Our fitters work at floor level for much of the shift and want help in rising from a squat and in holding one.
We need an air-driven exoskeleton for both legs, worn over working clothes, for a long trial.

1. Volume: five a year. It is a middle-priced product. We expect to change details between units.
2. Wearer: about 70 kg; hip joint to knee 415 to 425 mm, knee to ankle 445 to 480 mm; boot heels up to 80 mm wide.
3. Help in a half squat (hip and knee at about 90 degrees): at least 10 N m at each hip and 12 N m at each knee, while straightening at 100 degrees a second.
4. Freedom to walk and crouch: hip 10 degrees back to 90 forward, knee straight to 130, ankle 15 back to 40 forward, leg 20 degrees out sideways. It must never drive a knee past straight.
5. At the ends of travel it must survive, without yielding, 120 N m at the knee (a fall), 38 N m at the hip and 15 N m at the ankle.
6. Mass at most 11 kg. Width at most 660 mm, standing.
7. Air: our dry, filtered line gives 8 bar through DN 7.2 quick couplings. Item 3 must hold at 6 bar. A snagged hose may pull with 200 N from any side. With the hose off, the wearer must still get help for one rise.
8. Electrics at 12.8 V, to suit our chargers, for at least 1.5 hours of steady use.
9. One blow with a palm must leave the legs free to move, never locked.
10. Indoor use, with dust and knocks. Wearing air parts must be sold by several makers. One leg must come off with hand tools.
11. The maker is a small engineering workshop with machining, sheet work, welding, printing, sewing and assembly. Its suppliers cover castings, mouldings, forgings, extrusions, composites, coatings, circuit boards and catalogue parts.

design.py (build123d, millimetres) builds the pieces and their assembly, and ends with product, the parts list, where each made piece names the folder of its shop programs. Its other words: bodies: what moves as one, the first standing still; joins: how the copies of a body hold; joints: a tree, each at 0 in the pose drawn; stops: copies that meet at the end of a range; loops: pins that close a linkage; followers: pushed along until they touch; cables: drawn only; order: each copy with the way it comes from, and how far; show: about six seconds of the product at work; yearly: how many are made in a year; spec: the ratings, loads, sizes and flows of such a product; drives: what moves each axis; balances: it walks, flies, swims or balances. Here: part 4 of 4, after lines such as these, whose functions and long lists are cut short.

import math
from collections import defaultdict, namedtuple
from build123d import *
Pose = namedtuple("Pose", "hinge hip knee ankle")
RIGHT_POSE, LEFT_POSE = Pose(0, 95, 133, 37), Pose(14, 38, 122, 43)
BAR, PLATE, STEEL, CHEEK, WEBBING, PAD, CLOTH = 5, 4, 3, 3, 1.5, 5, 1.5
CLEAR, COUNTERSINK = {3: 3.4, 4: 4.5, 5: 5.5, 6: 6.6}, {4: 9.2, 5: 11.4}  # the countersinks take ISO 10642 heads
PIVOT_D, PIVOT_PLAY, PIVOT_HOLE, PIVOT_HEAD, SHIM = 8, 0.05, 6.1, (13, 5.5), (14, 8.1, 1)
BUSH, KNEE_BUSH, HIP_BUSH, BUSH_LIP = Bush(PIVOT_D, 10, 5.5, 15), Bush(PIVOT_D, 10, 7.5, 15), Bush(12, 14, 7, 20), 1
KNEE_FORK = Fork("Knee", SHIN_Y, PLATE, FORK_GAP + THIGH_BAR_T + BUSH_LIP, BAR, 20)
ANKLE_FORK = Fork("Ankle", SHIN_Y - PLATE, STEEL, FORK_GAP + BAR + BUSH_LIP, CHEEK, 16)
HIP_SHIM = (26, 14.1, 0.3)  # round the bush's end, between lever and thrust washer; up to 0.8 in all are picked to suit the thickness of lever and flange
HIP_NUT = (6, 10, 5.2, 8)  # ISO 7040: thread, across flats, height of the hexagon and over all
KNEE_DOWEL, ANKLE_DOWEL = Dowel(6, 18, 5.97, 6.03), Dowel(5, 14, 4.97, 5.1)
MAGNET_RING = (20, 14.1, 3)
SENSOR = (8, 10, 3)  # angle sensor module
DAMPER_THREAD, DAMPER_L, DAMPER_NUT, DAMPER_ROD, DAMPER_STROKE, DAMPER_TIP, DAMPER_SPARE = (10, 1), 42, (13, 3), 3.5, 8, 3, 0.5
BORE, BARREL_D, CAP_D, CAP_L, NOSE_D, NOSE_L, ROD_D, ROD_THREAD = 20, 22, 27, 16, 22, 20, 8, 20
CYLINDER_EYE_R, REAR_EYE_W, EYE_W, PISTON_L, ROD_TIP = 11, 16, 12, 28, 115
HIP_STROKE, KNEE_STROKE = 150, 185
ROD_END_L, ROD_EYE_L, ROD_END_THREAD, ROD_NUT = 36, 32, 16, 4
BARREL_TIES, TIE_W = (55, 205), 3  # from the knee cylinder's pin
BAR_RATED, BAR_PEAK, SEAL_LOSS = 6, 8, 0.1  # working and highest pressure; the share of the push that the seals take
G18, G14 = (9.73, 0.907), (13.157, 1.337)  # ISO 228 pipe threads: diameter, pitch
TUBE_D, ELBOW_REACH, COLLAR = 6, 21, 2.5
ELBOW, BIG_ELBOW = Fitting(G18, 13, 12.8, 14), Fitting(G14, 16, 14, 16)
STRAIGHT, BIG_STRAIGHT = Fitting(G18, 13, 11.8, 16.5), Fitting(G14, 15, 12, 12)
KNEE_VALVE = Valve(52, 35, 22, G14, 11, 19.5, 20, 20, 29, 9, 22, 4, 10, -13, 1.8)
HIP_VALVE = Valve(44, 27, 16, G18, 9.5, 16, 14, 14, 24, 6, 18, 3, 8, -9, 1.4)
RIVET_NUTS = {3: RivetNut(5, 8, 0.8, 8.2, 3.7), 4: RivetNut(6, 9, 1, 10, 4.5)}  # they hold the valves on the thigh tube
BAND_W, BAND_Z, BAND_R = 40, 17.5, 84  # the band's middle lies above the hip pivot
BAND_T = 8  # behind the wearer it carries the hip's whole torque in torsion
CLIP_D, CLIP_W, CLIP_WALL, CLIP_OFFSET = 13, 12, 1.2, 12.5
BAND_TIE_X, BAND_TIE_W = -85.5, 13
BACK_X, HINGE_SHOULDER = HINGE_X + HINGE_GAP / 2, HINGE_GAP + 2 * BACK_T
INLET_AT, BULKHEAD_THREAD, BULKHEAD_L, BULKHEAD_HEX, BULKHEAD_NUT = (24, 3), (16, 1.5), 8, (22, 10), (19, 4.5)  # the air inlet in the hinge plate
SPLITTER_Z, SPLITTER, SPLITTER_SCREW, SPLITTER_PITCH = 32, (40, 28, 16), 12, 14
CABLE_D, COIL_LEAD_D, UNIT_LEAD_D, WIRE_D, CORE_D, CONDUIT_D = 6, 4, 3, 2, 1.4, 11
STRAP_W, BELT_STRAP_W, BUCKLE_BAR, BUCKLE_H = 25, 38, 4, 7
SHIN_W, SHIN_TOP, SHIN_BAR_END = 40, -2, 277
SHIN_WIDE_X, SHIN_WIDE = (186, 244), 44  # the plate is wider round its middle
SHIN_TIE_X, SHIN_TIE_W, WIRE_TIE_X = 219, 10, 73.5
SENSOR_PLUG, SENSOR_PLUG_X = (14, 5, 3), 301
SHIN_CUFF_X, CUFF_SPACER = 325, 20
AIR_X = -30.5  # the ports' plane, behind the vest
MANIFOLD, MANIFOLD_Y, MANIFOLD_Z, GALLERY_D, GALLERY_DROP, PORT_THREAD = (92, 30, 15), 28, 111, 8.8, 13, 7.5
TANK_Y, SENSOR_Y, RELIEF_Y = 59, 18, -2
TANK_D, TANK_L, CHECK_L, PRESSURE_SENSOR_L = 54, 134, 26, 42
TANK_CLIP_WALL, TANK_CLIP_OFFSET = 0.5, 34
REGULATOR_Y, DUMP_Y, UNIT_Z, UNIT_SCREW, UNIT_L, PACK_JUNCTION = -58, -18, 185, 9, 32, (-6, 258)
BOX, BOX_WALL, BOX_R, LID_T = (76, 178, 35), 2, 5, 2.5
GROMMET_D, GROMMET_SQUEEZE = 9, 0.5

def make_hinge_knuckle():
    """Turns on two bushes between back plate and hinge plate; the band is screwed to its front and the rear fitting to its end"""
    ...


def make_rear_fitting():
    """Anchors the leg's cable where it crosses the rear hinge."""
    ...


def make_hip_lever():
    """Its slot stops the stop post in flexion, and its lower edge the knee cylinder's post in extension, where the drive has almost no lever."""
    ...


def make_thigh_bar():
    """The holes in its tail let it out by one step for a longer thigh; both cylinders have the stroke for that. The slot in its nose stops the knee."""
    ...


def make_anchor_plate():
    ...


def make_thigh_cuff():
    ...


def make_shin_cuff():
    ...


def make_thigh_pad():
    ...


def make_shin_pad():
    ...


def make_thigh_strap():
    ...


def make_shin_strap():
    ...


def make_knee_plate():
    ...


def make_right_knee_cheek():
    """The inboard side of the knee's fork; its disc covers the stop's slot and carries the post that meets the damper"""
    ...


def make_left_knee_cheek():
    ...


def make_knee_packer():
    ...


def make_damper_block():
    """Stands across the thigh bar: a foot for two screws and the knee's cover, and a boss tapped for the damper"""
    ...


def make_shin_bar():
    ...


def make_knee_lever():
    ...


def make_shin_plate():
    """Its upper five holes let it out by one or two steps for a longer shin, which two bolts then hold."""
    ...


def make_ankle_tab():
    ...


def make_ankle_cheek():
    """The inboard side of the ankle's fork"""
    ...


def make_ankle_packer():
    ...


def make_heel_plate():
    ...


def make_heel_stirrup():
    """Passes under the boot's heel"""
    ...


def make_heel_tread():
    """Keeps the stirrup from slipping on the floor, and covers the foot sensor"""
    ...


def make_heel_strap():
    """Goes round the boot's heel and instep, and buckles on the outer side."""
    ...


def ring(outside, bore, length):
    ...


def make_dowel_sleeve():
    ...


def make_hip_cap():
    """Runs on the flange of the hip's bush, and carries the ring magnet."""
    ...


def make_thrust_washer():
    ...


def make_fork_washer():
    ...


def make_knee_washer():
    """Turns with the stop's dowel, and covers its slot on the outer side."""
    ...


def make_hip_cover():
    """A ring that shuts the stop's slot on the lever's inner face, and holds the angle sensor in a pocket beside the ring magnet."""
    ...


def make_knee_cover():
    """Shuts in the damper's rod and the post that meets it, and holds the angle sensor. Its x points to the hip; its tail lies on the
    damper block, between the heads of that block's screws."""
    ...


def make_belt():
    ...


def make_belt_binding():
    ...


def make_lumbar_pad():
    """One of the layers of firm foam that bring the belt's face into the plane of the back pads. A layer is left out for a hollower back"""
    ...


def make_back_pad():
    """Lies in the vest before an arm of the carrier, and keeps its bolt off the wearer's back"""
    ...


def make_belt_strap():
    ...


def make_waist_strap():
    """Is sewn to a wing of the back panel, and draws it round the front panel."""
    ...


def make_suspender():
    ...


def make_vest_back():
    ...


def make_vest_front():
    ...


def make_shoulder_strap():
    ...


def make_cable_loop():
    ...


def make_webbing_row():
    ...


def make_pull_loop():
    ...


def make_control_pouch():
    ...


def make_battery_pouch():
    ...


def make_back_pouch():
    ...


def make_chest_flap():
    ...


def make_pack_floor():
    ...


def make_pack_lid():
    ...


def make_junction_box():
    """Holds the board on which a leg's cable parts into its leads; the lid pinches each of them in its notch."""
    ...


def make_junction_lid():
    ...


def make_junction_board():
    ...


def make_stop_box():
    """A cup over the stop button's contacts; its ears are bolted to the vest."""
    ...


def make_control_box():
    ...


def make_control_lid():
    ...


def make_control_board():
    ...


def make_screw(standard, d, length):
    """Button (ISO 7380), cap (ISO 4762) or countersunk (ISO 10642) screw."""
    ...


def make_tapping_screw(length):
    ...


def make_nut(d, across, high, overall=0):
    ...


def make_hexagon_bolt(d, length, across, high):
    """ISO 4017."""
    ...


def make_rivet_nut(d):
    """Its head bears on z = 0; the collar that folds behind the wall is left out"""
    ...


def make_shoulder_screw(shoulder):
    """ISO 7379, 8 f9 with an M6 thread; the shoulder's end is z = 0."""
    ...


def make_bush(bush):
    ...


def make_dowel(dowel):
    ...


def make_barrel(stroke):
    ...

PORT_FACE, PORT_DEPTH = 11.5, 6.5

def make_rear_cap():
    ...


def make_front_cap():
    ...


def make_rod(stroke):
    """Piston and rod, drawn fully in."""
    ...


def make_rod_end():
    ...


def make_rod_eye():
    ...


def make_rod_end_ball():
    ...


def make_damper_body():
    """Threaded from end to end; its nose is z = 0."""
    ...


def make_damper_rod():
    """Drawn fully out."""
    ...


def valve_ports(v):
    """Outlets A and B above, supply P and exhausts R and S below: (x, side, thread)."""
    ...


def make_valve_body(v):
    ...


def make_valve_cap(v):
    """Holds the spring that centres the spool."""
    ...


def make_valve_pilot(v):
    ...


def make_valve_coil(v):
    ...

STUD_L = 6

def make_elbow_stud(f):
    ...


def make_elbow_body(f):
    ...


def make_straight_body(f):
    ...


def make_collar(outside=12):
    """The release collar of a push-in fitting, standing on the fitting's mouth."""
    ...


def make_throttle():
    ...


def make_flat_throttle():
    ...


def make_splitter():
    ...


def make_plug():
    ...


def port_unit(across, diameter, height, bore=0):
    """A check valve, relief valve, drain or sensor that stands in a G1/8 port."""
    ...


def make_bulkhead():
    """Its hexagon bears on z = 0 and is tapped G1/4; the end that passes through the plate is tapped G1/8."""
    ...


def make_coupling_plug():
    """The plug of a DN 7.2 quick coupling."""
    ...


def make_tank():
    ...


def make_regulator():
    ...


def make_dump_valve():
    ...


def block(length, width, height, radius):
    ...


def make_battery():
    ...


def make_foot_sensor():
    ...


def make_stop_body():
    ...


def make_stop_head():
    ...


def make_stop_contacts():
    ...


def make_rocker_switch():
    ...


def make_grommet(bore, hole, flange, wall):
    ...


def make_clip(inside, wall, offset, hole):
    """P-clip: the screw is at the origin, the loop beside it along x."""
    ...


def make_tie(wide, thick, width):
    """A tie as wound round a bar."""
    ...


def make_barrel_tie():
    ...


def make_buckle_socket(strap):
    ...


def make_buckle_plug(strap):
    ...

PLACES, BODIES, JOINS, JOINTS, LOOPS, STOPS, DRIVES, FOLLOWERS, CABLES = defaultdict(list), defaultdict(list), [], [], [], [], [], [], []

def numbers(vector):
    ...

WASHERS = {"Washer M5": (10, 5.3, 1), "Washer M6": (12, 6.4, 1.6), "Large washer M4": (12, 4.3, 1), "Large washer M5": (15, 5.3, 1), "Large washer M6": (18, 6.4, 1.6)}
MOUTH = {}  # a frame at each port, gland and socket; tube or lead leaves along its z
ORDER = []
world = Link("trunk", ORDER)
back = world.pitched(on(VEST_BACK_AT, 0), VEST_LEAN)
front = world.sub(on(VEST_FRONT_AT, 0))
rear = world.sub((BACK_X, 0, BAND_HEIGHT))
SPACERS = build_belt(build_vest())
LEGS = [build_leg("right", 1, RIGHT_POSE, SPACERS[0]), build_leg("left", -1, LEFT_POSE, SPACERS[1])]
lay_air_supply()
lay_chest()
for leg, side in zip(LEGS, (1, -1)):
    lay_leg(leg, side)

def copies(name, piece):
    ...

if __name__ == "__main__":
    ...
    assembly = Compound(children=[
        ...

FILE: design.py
        *copies("Hip cap", make_hip_cap()),  # Hip cap
        *copies("Dowel sleeve", make_dowel_sleeve()),  # Dowel sleeve
        *copies("Heel stirrup", make_heel_stirrup()),  # Heel stirrup
        *copies("Hinge knuckle", make_hinge_knuckle()),  # Hinge knuckle
        *copies("Thigh bar", make_thigh_bar()),  # Thigh bar
        *copies("Shin bar", make_shin_bar()),  # Shin bar
        *copies("Knee lever", make_knee_lever()),  # Knee lever
        *copies("Right knee cheek", make_right_knee_cheek()),  # Right knee cheek
        *copies("Left knee cheek", make_left_knee_cheek()),  # Left knee cheek
        *copies("Damper block", make_damper_block()),  # Damper block
        *copies("Knee packer", make_knee_packer()),  # Knee packer
        *copies("Ankle cheek", make_ankle_cheek()),  # Ankle cheek
        *copies("Ankle packer", make_ankle_packer()),  # Ankle packer
        *copies("Heel plate", make_heel_plate()),  # Heel plate
        *copies("Knee plate", make_knee_plate()),  # Knee plate
        *copies("Shin plate", make_shin_plate()),  # Shin plate
        *copies("Hip lever", make_hip_lever()),  # Hip lever
        *copies("Thigh cuff", make_thigh_cuff()),  # Thigh cuff
        *copies("Shin cuff", make_shin_cuff()),  # Shin cuff
        *copies("Rear fitting", make_rear_fitting()),  # Rear fitting
        *copies("Anchor plate", make_anchor_plate()),  # Anchor plate
        *copies("Ankle tab", make_ankle_tab()),  # Ankle tab
        *copies("Thrust washer", make_thrust_washer()),  # Thrust washer
        *copies("Fork washer", make_fork_washer()),  # Fork washer
        *copies("Knee washer", make_knee_washer()),  # Knee washer
        *copies("Heel tread", make_heel_tread()),  # Heel tread
        *copies("Hip cover", make_hip_cover()),  # Hip cover
        *copies("Knee cover", make_knee_cover()),  # Knee cover
        *copies("Control box", make_control_box()),  # Control box
        *copies("Control lid", make_control_lid()),  # Control lid
        *copies("Control board", make_control_board()),  # Control board
        *copies("Stop box", make_stop_box()),  # Stop box
        *copies("Junction box", make_junction_box()),  # Junction box
        *copies("Junction lid", make_junction_lid()),  # Junction lid
        *copies("Junction board", make_junction_board()),  # Junction board
        *copies("Lumbar pad", make_lumbar_pad()),  # Lumbar pad
        *copies("Back pad", make_back_pad()),  # Back pad
        *copies("Belt binding", make_belt_binding()),  # Belt binding
        *copies("Thigh pad", make_thigh_pad()),  # Thigh pad
        *copies("Shin pad", make_shin_pad()),  # Shin pad
        *copies("Vest back", make_vest_back()),  # Vest back
        *copies("Vest front", make_vest_front()),  # Vest front
        *copies("Shoulder strap", make_shoulder_strap()),  # Shoulder strap
        *copies("Webbing row", make_webbing_row()),  # Webbing row
        *copies("Cable loop", make_cable_loop()),  # Cable loop
        *copies("Pull loop", make_pull_loop()),  # Pull loop
        *copies("Waist strap", make_waist_strap()),  # Waist strap
        *copies("Suspender", make_suspender()),  # Suspender
        *copies("Belt", make_belt()),  # Belt
        *copies("Belt strap", make_belt_strap()),  # Belt strap
        *copies("Back pouch", make_back_pouch()),  # Back pouch
        *copies("Pack floor", make_pack_floor()),  # Pack floor
        *copies("Pack lid", make_pack_lid()),  # Pack lid
        *copies("Control pouch", make_control_pouch()),  # Control pouch
        *copies("Battery pouch", make_battery_pouch()),  # Battery pouch
        *copies("Chest flap", make_chest_flap()),  # Chest flap
        *copies("Thigh strap", make_thigh_strap()),  # Thigh strap
        *copies("Shin strap", make_shin_strap()),  # Shin strap
        *copies("Heel strap", make_heel_strap()),  # Heel strap
        *copies("Button screw M4x8", make_screw("ISO7380", 4, 8)),  # Button screw M4x8
        *copies("Cap screw M4x25", make_screw("ISO4762", 4, 25)),  # Cap screw M4x25
        *copies("Cap screw M4x30", make_screw("ISO4762", 4, 30)),  # Cap screw M4x30
        *copies("Button screw M4x10", make_screw("ISO7380", 4, 10)),  # Button screw M4x10
        *copies("Lock nut M4", make_nut(4, 7, 3.2, 5)),  # Lock nut M4
        *copies("Large washer M4", ring(*WASHERS["Large washer M4"])),  # Large washer M4
        *copies("Button screw M4x14", make_screw("ISO7380", 4, 14)),  # Button screw M4x14
        *copies("Button screw M4x16", make_screw("ISO7380", 4, 16)),  # Button screw M4x16
        *copies("Button screw M5x16", make_screw("ISO7380", 5, 16)),  # Button screw M5x16
        *copies("Lock nut M5", make_nut(5, 8, 4.7, 6.2)),  # Lock nut M5
        *copies("Large washer M5", ring(*WASHERS["Large washer M5"])),  # Large washer M5
        *copies("Button screw M5x20", make_screw("ISO7380", 5, 20)),  # Button screw M5x20
        *copies("Button screw M5x12", make_screw("ISO7380", 5, 12)),  # Button screw M5x12
        *copies("Button screw M3x8", make_screw("ISO7380", 3, 8)),  # Button screw M3x8
        *copies("Washer M5", ring(*WASHERS["Washer M5"])),  # Washer M5
        *copies("Hexagon bolt M6x30", make_hexagon_bolt(6, 30, 10, 4)),  # Hexagon bolt M6x30
        *copies("Cap screw M5x14", make_screw("ISO4762", 5, 14)),  # Cap screw M5x14
        *copies("Cap screw M5x35", make_screw("ISO4762", 5, 35)),  # Cap screw M5x35
        *copies("Button screw M3x12", make_screw("ISO7380", 3, 12)),  # Button screw M3x12
        *copies("Button screw M3x25", make_screw("ISO7380", 3, 25)),  # Button screw M3x25
        *copies("Button screw M3x30", make_screw("ISO7380", 3, 30)),  # Button screw M3x30
        *copies("Large washer M6", ring(*WASHERS["Large washer M6"])),  # Large washer M6
        *copies("Button screw M6x30", make_screw("ISO7380", 6, 30)),  # Button screw M6x30
        *copies("Countersunk screw M4x12", make_screw("ISO10642", 4, 12)),  # Countersunk screw M4x12
        *copies("Countersunk screw M5x12", make_screw("ISO10642", 5, 12)),  # Countersunk screw M5x12
        *copies("Button screw M4x12", make_screw("ISO7380", 4, 12)),  # Button screw M4x12
        *copies("Rivet nut M3", make_rivet_nut(3)),  # Rivet nut M3
        *copies("Rivet nut M4", make_rivet_nut(4)),  # Rivet nut M4
        *copies("Lock nut M6", make_nut(6, 10, 5.2, 7)),  # Lock nut M6
        *copies("Hip nut", make_nut(*HIP_NUT)),  # Hip nut
        *copies("Button screw M5x10", make_screw("ISO7380", 5, 10)),  # Button screw M5x10
        *copies("Thin nut M8", make_nut(8, 13, ROD_NUT)),  # Thin nut M8
        *copies("Washer M6", ring(*WASHERS["Washer M6"])),  # Washer M6
        *copies("Button screw M5x25", make_screw("ISO7380", 5, 25)),  # Button screw M5x25
        *copies("Button screw M5x30", make_screw("ISO7380", 5, 30)),  # Button screw M5x30
        *copies("Button screw M5x45", make_screw("ISO7380", 5, 45)),  # Button screw M5x45
        *copies("Button screw M5x50", make_screw("ISO7380", 5, 50)),  # Button screw M5x50
        *copies("Button screw M5x55", make_screw("ISO7380", 5, 55)),  # Button screw M5x55
        *copies("Button screw M6x55", make_screw("ISO7380", 6, 55)),  # Button screw M6x55
        *copies("Tapping screw", make_tapping_screw(9.5)),  # Tapping screw
        *copies("Stop dowel", make_dowel(ANKLE_DOWEL)),  # Stop dowel
        *copies("Knee dowel", make_dowel(KNEE_DOWEL)),  # Knee dowel
        *copies("Knee pivot screw", make_shoulder_screw(KNEE_FORK.shoulder)),  # Knee pivot screw
        *copies("Ankle pivot screw", make_shoulder_screw(ANKLE_FORK.shoulder)),  # Ankle pivot screw
        *copies("Shim ring", ring(*SHIM)),  # Shim ring
        *copies("Hip shim", ring(*HIP_SHIM)),  # Hip shim
        *copies("Hinge screw", make_shoulder_screw(HINGE_SHOULDER)),  # Hinge screw
        *copies("Bush", make_bush(BUSH)),  # Bush
        *copies("Knee bush", make_bush(KNEE_BUSH)),  # Knee bush
        *copies("Hip bush", make_bush(HIP_BUSH)),  # Hip bush
        *copies("Damper body", make_damper_body()),  # Damper body
        *copies("Damper rod", make_damper_rod()),  # Damper rod
        *copies("Damper nut", make_nut(DAMPER_THREAD[0], *DAMPER_NUT)),  # Damper nut
        *copies("Threaded spacer", ring(8, 4, CUFF_SPACER)),  # Threaded spacer
        *copies("Ring magnet", ring(*MAGNET_RING)),  # Ring magnet
        *copies("Angle sensor", block(*SENSOR, 1)),  # Angle sensor
        *copies("Foot sensor", make_foot_sensor()),  # Foot sensor
        *copies("Sensor plug", block(*SENSOR_PLUG, 0.5)),  # Sensor plug
        *copies("P-clip", make_clip(CLIP_D, CLIP_WALL, CLIP_OFFSET, 5.3)),  # P-clip
        *copies("Tank clip", make_clip(TANK_D, TANK_CLIP_WALL, TANK_CLIP_OFFSET, 4.3)),  # Tank clip
        *copies("Band tie", make_tie(BAND_W, BAND_T, BAND_TIE_W)),  # Band tie
        *copies("Shin tie", make_tie(SHIN_WIDE, WIRE_D + PLATE + BAR, SHIN_TIE_W)),  # Shin tie
        *copies("Wire tie", make_tie(SHIN_W, WIRE_D + PLATE + BAR, TIE_W)),  # Wire tie
        *copies("Barrel tie", make_barrel_tie()),  # Barrel tie
        *copies("Buckle socket", make_buckle_socket(STRAP_W)),  # Buckle socket
        *copies("Buckle plug", make_buckle_plug(STRAP_W)),  # Buckle plug
        *copies("Wide buckle socket", make_buckle_socket(BELT_STRAP_W)),  # Wide buckle socket
        *copies("Wide buckle plug", make_buckle_plug(BELT_STRAP_W)),  # Wide buckle plug
        *copies("Hip cylinder barrel", make_barrel(HIP_STROKE)),  # Hip cylinder barrel
        *copies("Hip cylinder rod", make_rod(HIP_STROKE)),  # Hip cylinder rod
        *copies("Hip cylinder rear cap", make_rear_cap()),  # Hip cylinder rear cap
        *copies("Hip cylinder front cap", make_front_cap()),  # Hip cylinder front cap
        *copies("Knee cylinder barrel", make_barrel(KNEE_STROKE)),  # Knee cylinder barrel
        *copies("Knee cylinder rod", make_rod(KNEE_STROKE)),  # Knee cylinder rod
        *copies("Knee cylinder rear cap", make_rear_cap()),  # Knee cylinder rear cap
        *copies("Knee cylinder front cap", make_front_cap()),  # Knee cylinder front cap
        *copies("Rod end", make_rod_end()),  # Rod end
        *copies("Rod end ball", make_rod_end_ball()),  # Rod end ball
        *copies("Rod eye", make_rod_eye()),  # Rod eye
        *copies("Rod eye ball", make_rod_end_ball()),  # Rod eye ball
        *copies("Knee valve body", make_valve_body(KNEE_VALVE)),  # Knee valve body
        *copies("Knee valve cap", make_valve_cap(KNEE_VALVE)),  # Knee valve cap
        *copies("Knee valve pilot", make_valve_pilot(KNEE_VALVE)),  # Knee valve pilot
        *copies("Knee valve coil", make_valve_coil(KNEE_VALVE)),  # Knee valve coil
        *copies("Hip valve body", make_valve_body(HIP_VALVE)),  # Hip valve body
        *copies("Hip valve cap", make_valve_cap(HIP_VALVE)),  # Hip valve cap
        *copies("Hip valve pilot", make_valve_pilot(HIP_VALVE)),  # Hip valve pilot
        *copies("Hip valve coil", make_valve_coil(HIP_VALVE)),  # Hip valve coil
        *copies("Elbow stud", make_elbow_stud(ELBOW)),  # Elbow stud
        *copies("Elbow body", make_elbow_body(ELBOW)),  # Elbow body
        *copies("Elbow collar", make_collar()),  # Elbow collar
        *copies("Big elbow stud", make_elbow_stud(BIG_ELBOW)),  # Big elbow stud
        *copies("Big elbow body", make_elbow_body(BIG_ELBOW)),  # Big elbow body
        *copies("Big elbow collar", make_collar(14)),  # Big elbow collar
        *copies("Connector body", make_straight_body(STRAIGHT)),  # Connector body
        *copies("Connector collar", make_collar()),  # Connector collar
        *copies("Big connector body", make_straight_body(BIG_STRAIGHT)),  # Big connector body
        *copies("Big connector collar", make_collar()),  # Big connector collar
        *copies("Throttle", make_throttle()),  # Throttle
        *copies("Flat throttle", make_flat_throttle()),  # Flat throttle
        *copies("Plug", make_plug()),  # Plug
        *copies("Splitter", make_splitter()),  # Splitter
        *copies("Tank", make_tank()),  # Tank
        *copies("Pressure sensor", port_unit(17, 18, PRESSURE_SENSOR_L)),  # Pressure sensor
        *copies("Relief valve", port_unit(14, 14, 32)),  # Relief valve
        *copies("Check valve", port_unit(14, 13, CHECK_L, TUBE_D + 0.2)),  # Check valve
        *copies("Bulkhead", make_bulkhead()),  # Bulkhead
        *copies("Bulkhead nut", make_nut(BULKHEAD_THREAD[0], *BULKHEAD_NUT)),  # Bulkhead nut
        *copies("Coupling plug", make_coupling_plug()),  # Coupling plug
        *copies("Drain valve", port_unit(13, 11, 18, 3)),  # Drain valve
        *copies("Regulator", make_regulator()),  # Regulator
        *copies("Dump valve", make_dump_valve()),  # Dump valve
        *copies("Battery", make_battery()),  # Battery
        *copies("Stop button body", make_stop_body()),  # Stop button body
        *copies("Stop button nut", ring(20, 16, 4)),  # Stop button nut
        *copies("Stop button head", make_stop_head()),  # Stop button head
        *copies("Stop button contacts", make_stop_contacts()),  # Stop button contacts
        *copies("Power switch", make_rocker_switch()),  # Power switch
        *copies("Grommet", make_grommet(CABLE_D, GROMMET_D, 13, BOX_WALL)),  # Grommet
        *copies("Wire grommet", make_grommet(UNIT_LEAD_D, CLEAR[5], 7.5, BOX_WALL)),  # Wire grommet
    ])


# ================================================================ product
ALU, SOFT_ALU, STAINLESS = "aluminium 6061-T6", "aluminium 5052-H32", "stainless steel 304"
DARK, BRONZE = "#24221f anodised aluminium", "#7d6852 anodised aluminium"
PALE, BLACK_CLOTH = "#e6e2d6 paint", "#17191d fabric"
PIECES = {}


def made(material, finish, *names):
    for name in names:
        PIECES[name] = {"folder": name.lower().replace(" ", "_"), "material": material, "finish": finish}


def bought(name, what, finish=None, material=None, grams=None, threads=None, **more):
    given = {"bought": what, "finish": finish, "material": material, "grams": grams, "threads": threads, **more}
    PIECES[name] = {key: value for key, value in given.items() if value}


def thread(male, size, start, end):
    return {"male": male, "d": size[0], "pitch": size[1], "from": list(start), "to": list(end)}


M3, M4, M6, M8 = (3, 0.5), (4, 0.7), (6, 1), (8, 1.25)


def tapped(places, depth=8):
    return [thread(False, M4, (x, y, 0), (x, y, depth)) for x, y in places]


def pipe_stud(size):
    return [thread(True, size, (0, 0, 0), (0, 0, -STUD_L))]


made(ALU, "aluminium", "Back plate", "Right band", "Left band", "Hip plate", "Crush block", "Tapped block", "Thigh block", "Manifold", "Plate spacer", "Anchor spacer",
     "Hinge spacer", "Carrier", "Spine")
made("aluminium 6063-T6", "aluminium", "Thigh tube")
made("alloy steel 42CrMo4", "blackened steel", "Short post", "Anchor post", "Middle post", "Long post", "Stop post", "Hip pin", "Hip cap", "Dowel sleeve")  # from quenched and tempered bar
made(SOFT_ALU, DARK, "Heel stirrup")
made(ALU, DARK, "Hinge plate", "Hinge knuckle", "Rear fitting", "Thigh bar", "Shin bar", "Knee lever", "Right knee cheek", "Left knee cheek", "Knee packer",
     "Damper block", "Ankle cheek", "Ankle packer", "Heel plate")
made(ALU, PALE, "Knee plate", "Shin plate")
made(ALU, BRONZE, "Hip lever", "Thigh cuff", "Shin cuff")
made(ALU, "#8a8076 anodised aluminium", "Anchor plate")
made(STAINLESS, "#8a8076 stainless steel", "Ankle tab")
made("acetal (POM)", "black plastic", "Thrust washer", "Fork washer", "Knee washer")
made("rubber NR", "black rubber", "Heel tread")
made("PA12", "black plastic", "Hip cover", "Knee cover")
made("PA12", "dark grey plastic", "Control box", "Control lid", "Stop box", "Junction box", "Junction lid")
made("FR4", "green plastic", "Control board", "Junction board")
made("foam", "#1c1c1e foam", "Thigh pad", "Shin pad", "Lumbar pad", "Back pad")
made("fabric", BLACK_CLOTH, "Vest back", "Vest front", "Shoulder strap", "Webbing row", "Cable loop", "Pull loop", "Waist strap", "Suspender", "Belt", "Belt strap",
     "Belt binding", "Back pouch", "Pack floor", "Pack lid", "Control pouch", "Battery pouch", "Chest flap", "Thigh strap", "Shin strap", "Heel strap")

for name in PLACES:
    kind, size = name.rpartition(" ")[::2]
    standard = {"Button screw": "ISO7380", "Cap screw": "ISO4762", "Countersunk screw": "ISO10642", "Lock nut": "ISO10511", "Thin nut": "ISO4035",
                "Washer": "ISO7089"}.get(kind)
    if standard:
        bought(name, f"{standard} {size}", "zinc steel")
    elif kind == "Large washer":
        bought(name, f"large washer ISO7093 {size}", "zinc steel", "steel")
bought("Hexagon bolt M6x30", "ISO4017 M6x30 class 10.9", "zinc steel")
bought("Hip nut", "nylon-insert nut M6, full height, ISO 7040, class 10", "zinc steel", "steel", threads=[thread(False, M6, (0, 0, 0), (0, 0, HIP_NUT[2]))])
bought("Tapping screw", "TAPPING 2.9x9.5")
for d, pitch in (M3, M4):
    nut = RIVET_NUTS[d]
    bought(f"Rivet nut M{d}", f"blind rivet nut M{d}, flat head, steel", "zinc steel", "steel", threads=[thread(False, (d, pitch), (0, 0, nut.thread - nut.length), (0, 0, -nut.length))])
bought("Shim ring", "shim ring 8 x 14 x 1, steel, DIN 988, picked on assembly in steps of 0.1", "steel", "steel")
bought("Hip shim", "shim ring 14 x 26 x 0.3, steel, picked on assembly in steps of 0.1", "steel", "steel")
for name, dowel, finish in (("Stop dowel", ANKLE_DOWEL, "steel"), ("Knee dowel", KNEE_DOWEL, PALE)):  # the knee dowel's flush end is touched in with the plate's paint
    bought(name, f"hardened dowel pin {dowel.d} m6 x {dowel.length}, steel, ISO 8734", finish, "bearing steel 100Cr6")
for name, length in (("Knee pivot screw", KNEE_FORK.shoulder), ("Ankle pivot screw", ANKLE_FORK.shoulder), ("Hinge screw", HINGE_SHOULDER)):
    bought(name, f"shoulder screw 8 x {length}, M6, ISO 7379, 12.9, zinc flake, shoulder ground bright", "zinc flake steel", "steel", threads=[thread(True, M6, (0, 0, -2.6), (0, 0, -11))])

for name, bush in (("Bush", BUSH), ("Knee bush", KNEE_BUSH), ("Hip bush", HIP_BUSH)):
    bought(name, f"flanged composite plain bush {bush.bore} x {bush.seat} x {bush.length}, PTFE-lined, runs dry", "bronze", "steel")
bought("Threaded spacer", "aluminium round spacer M4 x 20, threaded, outside 8", "aluminium", "aluminium", threads=tapped([(0, 0)], CUFF_SPACER))
bought("Ring magnet", "neodymium ring magnet 20 x 14.1 x 3, magnetised across", "nickel", "steel")
bought("Angle sensor", "off-axis magnetic angle sensor module 5 V, analogue output, with lead", "black plastic", "PA6", 1)
bought("Foot sensor", "film force sensor 38 mm, 1000 N, with lead", "dark grey plastic", "PET", 1)
bought("Sensor plug", "keyed in-line plug and socket, two poles, self-adhesive", "black plastic", "PA6")
bought("P-clip", "nylon P-clip 13 mm, M5", "black plastic", "PA6")
bought("Tank clip", "steel P-clip 54 mm, M4", "zinc steel", "steel")
bought("Band tie", "hook-and-loop cable tie 13 mm", BLACK_CLOTH, "fabric")
bought("Shin tie", "hook-and-loop cable tie 10 mm", BLACK_CLOTH, "fabric")
for name in ("Wire tie", "Barrel tie"):
    bought(name, f"nylon cable tie {TIE_W} mm", "white plastic", "PA6")
for size, width in (("Buckle", STRAP_W), ("Wide buckle", BELT_STRAP_W)):
    for half in ("socket", "plug"):
        bought(f"{size} {half}", f"side-release buckle for {width} mm webbing", "black plastic", "acetal (POM)")

for size, stroke in (("Hip", HIP_STROKE), ("Knee", KNEE_STROKE)):
    what, tip = f"double-acting round air cylinder ISO 6432 {BORE} x {stroke}, 188 N at 0.6 MPa, 1 MPa at most", ROD_TIP + stroke
    port = [thread(False, G18, (PORT_FACE, 0, CAP_L / 2), (PORT_FACE - PORT_DEPTH, 0, CAP_L / 2))]
    bought(f"{size} cylinder barrel", what, "aluminium", "aluminium")
    bought(f"{size} cylinder rod", what, "chrome", "steel", round(0.39 * tip), [thread(True, M8, (0, 0, tip - ROD_THREAD), (0, 0, tip))])
    for cap in ("rear", "front"):
        bought(f"{size} cylinder {cap} cap", what, "#232325 paint", "aluminium", threads=port)
for name, shank, reach in (("Rod end", "round", ROD_END_L), ("Rod eye", "square", ROD_EYE_L)):
    what = f"female rod end M8 with ball and {shank} shank, bore 8"
    bought(name, what, "zinc steel", "steel", threads=[thread(False, M8, (0, 0, -reach), (0, 0, ROD_END_THREAD + 2 - reach))])
    bought(f"{name} ball", what, "chrome", "steel")
what = f"miniature hydraulic shock absorber M10x1 with return spring, stroke {DAMPER_STROKE}, 10 J, hard grade for 0.1 to 1.2 m/s"
bought("Damper body", what, "blackened steel", "steel", 18, [thread(True, DAMPER_THREAD, (0, 0, 0), (0, 0, -DAMPER_L))])
bought("Damper rod", what, "chrome", "steel")
bought("Damper nut", "hex lock nut M10x1, 13 across flats, 3 high", "blackened steel", "steel", threads=[thread(False, DAMPER_THREAD, (0, 0, 0), (0, 0, DAMPER_NUT[1]))])
for size, v, port, grams in (("Knee", KNEE_VALVE, "G1/4", (85, 14, 20, 70)), ("Hip", HIP_VALVE, "G1/8", (45, 7, 9, 38))):
    what = f"5/3 solenoid valve {port}, pressure centre, two coils 12 V 3 W, 0.8 MPa"
    ports = [thread(False, t, (x, 0, side * v.tall / 2), (x, 0, side * (v.tall / 2 - 7))) for x, side, t in valve_ports(v)]
    bought(f"{size} valve body", what, "#e9e4d2 paint", "aluminium", grams[0], ports)
    for part, mass in zip(("cap", "pilot", "coil"), grams[1:]):
        bought(f"{size} valve {part}", what, "black plastic", "PA6", mass)
for size, fitting, kind in (("Elbow", ELBOW, "male stud elbow G1/8"), ("Big elbow", BIG_ELBOW, "male stud elbow G1/4")):
    what = f"{kind}, 6 mm push-in, swivelling, 1 MPa"
    bought(f"{size} stud", what, "nickel", "brass", threads=pipe_stud(fitting.thread))
    bought(f"{size} body", what, "black plastic", "PBT-GF30")
    bought(f"{size} collar", what, "#1c4fc4 plastic", "acetal (POM)")
for size, fitting, port in (("Connector", STRAIGHT, "G1/8"), ("Big connector", BIG_STRAIGHT, "G1/4")):
    what = f"male stud connector {port}, 6 mm push-in, 1 MPa"
    bought(f"{size} body", what, "nickel", "brass", threads=pipe_stud(fitting.thread))
    bought(f"{size} collar", what, "#1c4fc4 plastic", "acetal (POM)")
bought("Throttle", "exhaust throttle with silencer G1/8", "brass", "brass", threads=pipe_stud(G18))
bought("Flat throttle", "flat exhaust throttle with silencer G1/8", "brass", "brass", threads=pipe_stud(G18))
bought("Plug", "screw plug G1/8, with thread sealant", "nickel", "brass", threads=pipe_stud(G18))
bought("Splitter", "push-in distributor, one 6 mm inlet and four outlets, 10 bar", "black plastic", "PBT-GF30", 24, tapped([(0, -SPLITTER_SCREW), (0, SPLITTER_SCREW)]))
bought("Tank", "aluminium air reservoir 0.25 l, G1/8, 10 bar", "aluminium", "aluminium", threads=pipe_stud(G18))
bought("Pressure sensor", "pressure sensor 0 to 10 bar, 5 V, G1/8", "stainless steel", "stainless steel 304", 32, pipe_stud(G18))
bought("Relief valve", "safety relief valve 9 bar, G1/8", "brass", "brass", 24, pipe_stud(G18))
bought("Check valve", "check valve G1/8, 6 mm push-in inlet, 10 bar", "nickel", "brass", 20, pipe_stud(G18))
bought("Bulkhead", "bulkhead socket M16x1.5, female G1/4 to female G1/8, 16 bar", "nickel", "brass",
       threads=[thread(True, BULKHEAD_THREAD, (0, 0, 0), (0, 0, -BULKHEAD_L)), thread(False, G14, (0, 0, BULKHEAD_HEX[1]), (0, 0, BULKHEAD_HEX[1] - PORT_THREAD)),
                thread(False, G18, (0, 0, -BULKHEAD_L), (0, 0, PORT_THREAD - BULKHEAD_L))])
bought("Bulkhead nut", "nut of the bulkhead socket, M16x1.5, 19 across flats, 4.5 high", "nickel", "brass", threads=[thread(False, BULKHEAD_THREAD, (0, 0, 0), (0, 0, BULKHEAD_NUT[1]))])
bought("Coupling plug", "quick coupling plug DN 7.2, G1/4, hardened steel, 16 bar", "zinc steel", "steel", threads=pipe_stud(G14))
bought("Drain valve", "drain and bleed valve G1/8, 10 bar", "brass", "brass", 14, pipe_stud(G18))
inline = tapped([(-UNIT_SCREW, 0), (UNIT_SCREW, 0)])
bought("Regulator", "in-line relieving pressure regulator 1 to 8 bar with outlet gauge and locking knob, 400 l/min, 6 mm push-in", "black plastic", "PBT-GF30", 65, inline)
bought("Dump valve", "3/2 piloted solenoid dump valve 12 V 3 W, vents when off, 600 l/min, 6 mm push-in", "black plastic", "PBT-GF30", 70, inline)
bought("Battery", "lithium iron phosphate pack 4S2P 12.8 V 3 Ah, 5 A, with protection board, thermistor, keyed plug and charging lead", "blue plastic", "ABS", 340)
what = "latching emergency stop button 16 mm, short body, two break contacts, 24 V 3 A"
bought("Stop button body", what, "#e0b400 plastic", "PA6", 3, [thread(True, (16, 1), (0, 0, -0.5), (0, 0, -9))])
bought("Stop button nut", what, "black plastic", "PA6", 1, [thread(False, (16, 1), (0, 0, 0), (0, 0, 4))])
bought("Stop button head", what, "#c0281e plastic", "PA6", 6)
bought("Stop button contacts", what, "black plastic", "PA6", 4)
bought("Power switch", "snap-in rocker switch 19 x 13, 12 V 10 A", "black plastic", "PA6", 4)
bought("Grommet", "rubber grommet for a 9 mm hole, bore 6", "black rubber", "rubber")
bought("Wire grommet", "rubber grommet for a 5.5 mm hole, bore 3", "black rubber", "rubber")


def pose(right, left):
    return {f"{hand} {joint}": angle - now for hand, angles, drawn in (("right", right, RIGHT_POSE), ("left", left, LEFT_POSE))
            for joint, angle, now in zip(("rear hinge", "hip", "knee", "ankle"), angles, drawn)}


SQUAT, STAND, ASIDE = Pose(0, 85, 110, 28), Pose(-4, 4, 6, 2), Pose(18, 8, 10, 2)
SWING, PUSH = Pose(-2, 42, 62, 8), Pose(-7, -10, 8, 15)
SHOW = [{"move": pose(right, left), "seconds": seconds}
        for right, left, seconds in ((SQUAT, SQUAT, 1), (STAND, STAND, 1.3), (SWING, PUSH, 0.8), (STAND, STAND, 0.6), (PUSH, SWING, 0.8), (STAND, STAND, 0.6),
                                     (ASIDE, STAND, 0.6), (RIGHT_POSE, LEFT_POSE, 1.4))]

product = {
    "name": "Pneumatic lower-limb exoskeleton",
    "yearly": 5,
    "pieces": PIECES,
    "bodies": dict(BODIES),
    "joins": JOINS,
    "joints": JOINTS,
    "stops": STOPS,
    "loops": LOOPS,
    "followers": FOLLOWERS,
    "drives": DRIVES,
    # Rails. BAT: 12.8 V from the pack, 12 to 13.3 V in use, through the 2 A fuse F1 and the power switch; every plug and core bears 2 A.
    # DRIVE: BAT behind the stop button, 1.4 A at most. +5V: from the Nano's regulator, 0.05 A, for the sensors.
    # Eight valve coils, 0.27 A each, four at a time: MOSFETs Q2 to Q9 on DRIVE; white ten-core cable, conduit, thigh junction, coil lead.
    # Dump valve, 0.27 A: MOSFET Q1 on DRIVE; white cable over the right shoulder, pack junction, lead.
    # Hip, knee and heel sensors: A0 to A5, through the legs' cables. Pressure sensor: A6, through the pack's cable. Battery voltage: A7.
    # The stop button breaks DRIVE: the valves centre and join each cylinder's two chambers, which frees the wearer, and the dump valve vents them all.
    # Air: the workshop's dry, filtered line at 8 bar, whose hose is left out and trails straight back from the hinge plate; coupling plug, bulkhead,
    # check valve, manifold with tank, regulator, dump valve, yellow line, splitter, four valves, cylinders, exhaust throttles.
    # The dump valve opens with all four valves centred: both chambers fill together, and a rod pushes with only the 30 N of its own area.
    # At rest both chambers stand at working pressure, and the leg swings freely, past no throttle. A coil vents one chamber through its
    # throttle, set to 260 mm/s of the piston: 0.15 s after heel strike the knee has three quarters of its push, and the hip three fifths.
    # A knee is driven only while its heel is loaded. In a walk the hips give most of the help, as a nearly straight knee has little lever.
    # A walk of 50 strides a minute takes 50 l/min of free air at 6 bar, and a rise from a deep squat 1.2 l.
    # With the hose off, the tank gives one rise; its drain valve empties it for service.
    # A squat is held with the coils on, and the regulator vents what the wearer pushes back.
    "cables": CABLES,
    "order": ORDER,
    "show": SHOW,
    "balances": True,
    "spec": {"grams": 8600,
             "volts": 12.8,
             "flows": [{"of": "air", "bar": BAR_PEAK, "in": numbers(back.point((AIR_X, SENSOR_Y, MANIFOLD_Z - MANIFOLD[1] + 2))),
                        "out": numbers(MOUTH["manifold"].point((0, 0, 0))), "bore": 3.5}],
             # The relief valve's pressure; against the stops, a hand's 150 N at the thigh cuff and at the heel, and at the knee a fall's overload
             "loads": [{"in": "Tank-1", "bar": 9}, {"joint": "right hip", "newton_metres": 38}, {"joint": "right knee", "newton_metres": 120},
                       {"joint": "right ankle", "newton_metres": 15}]},
}
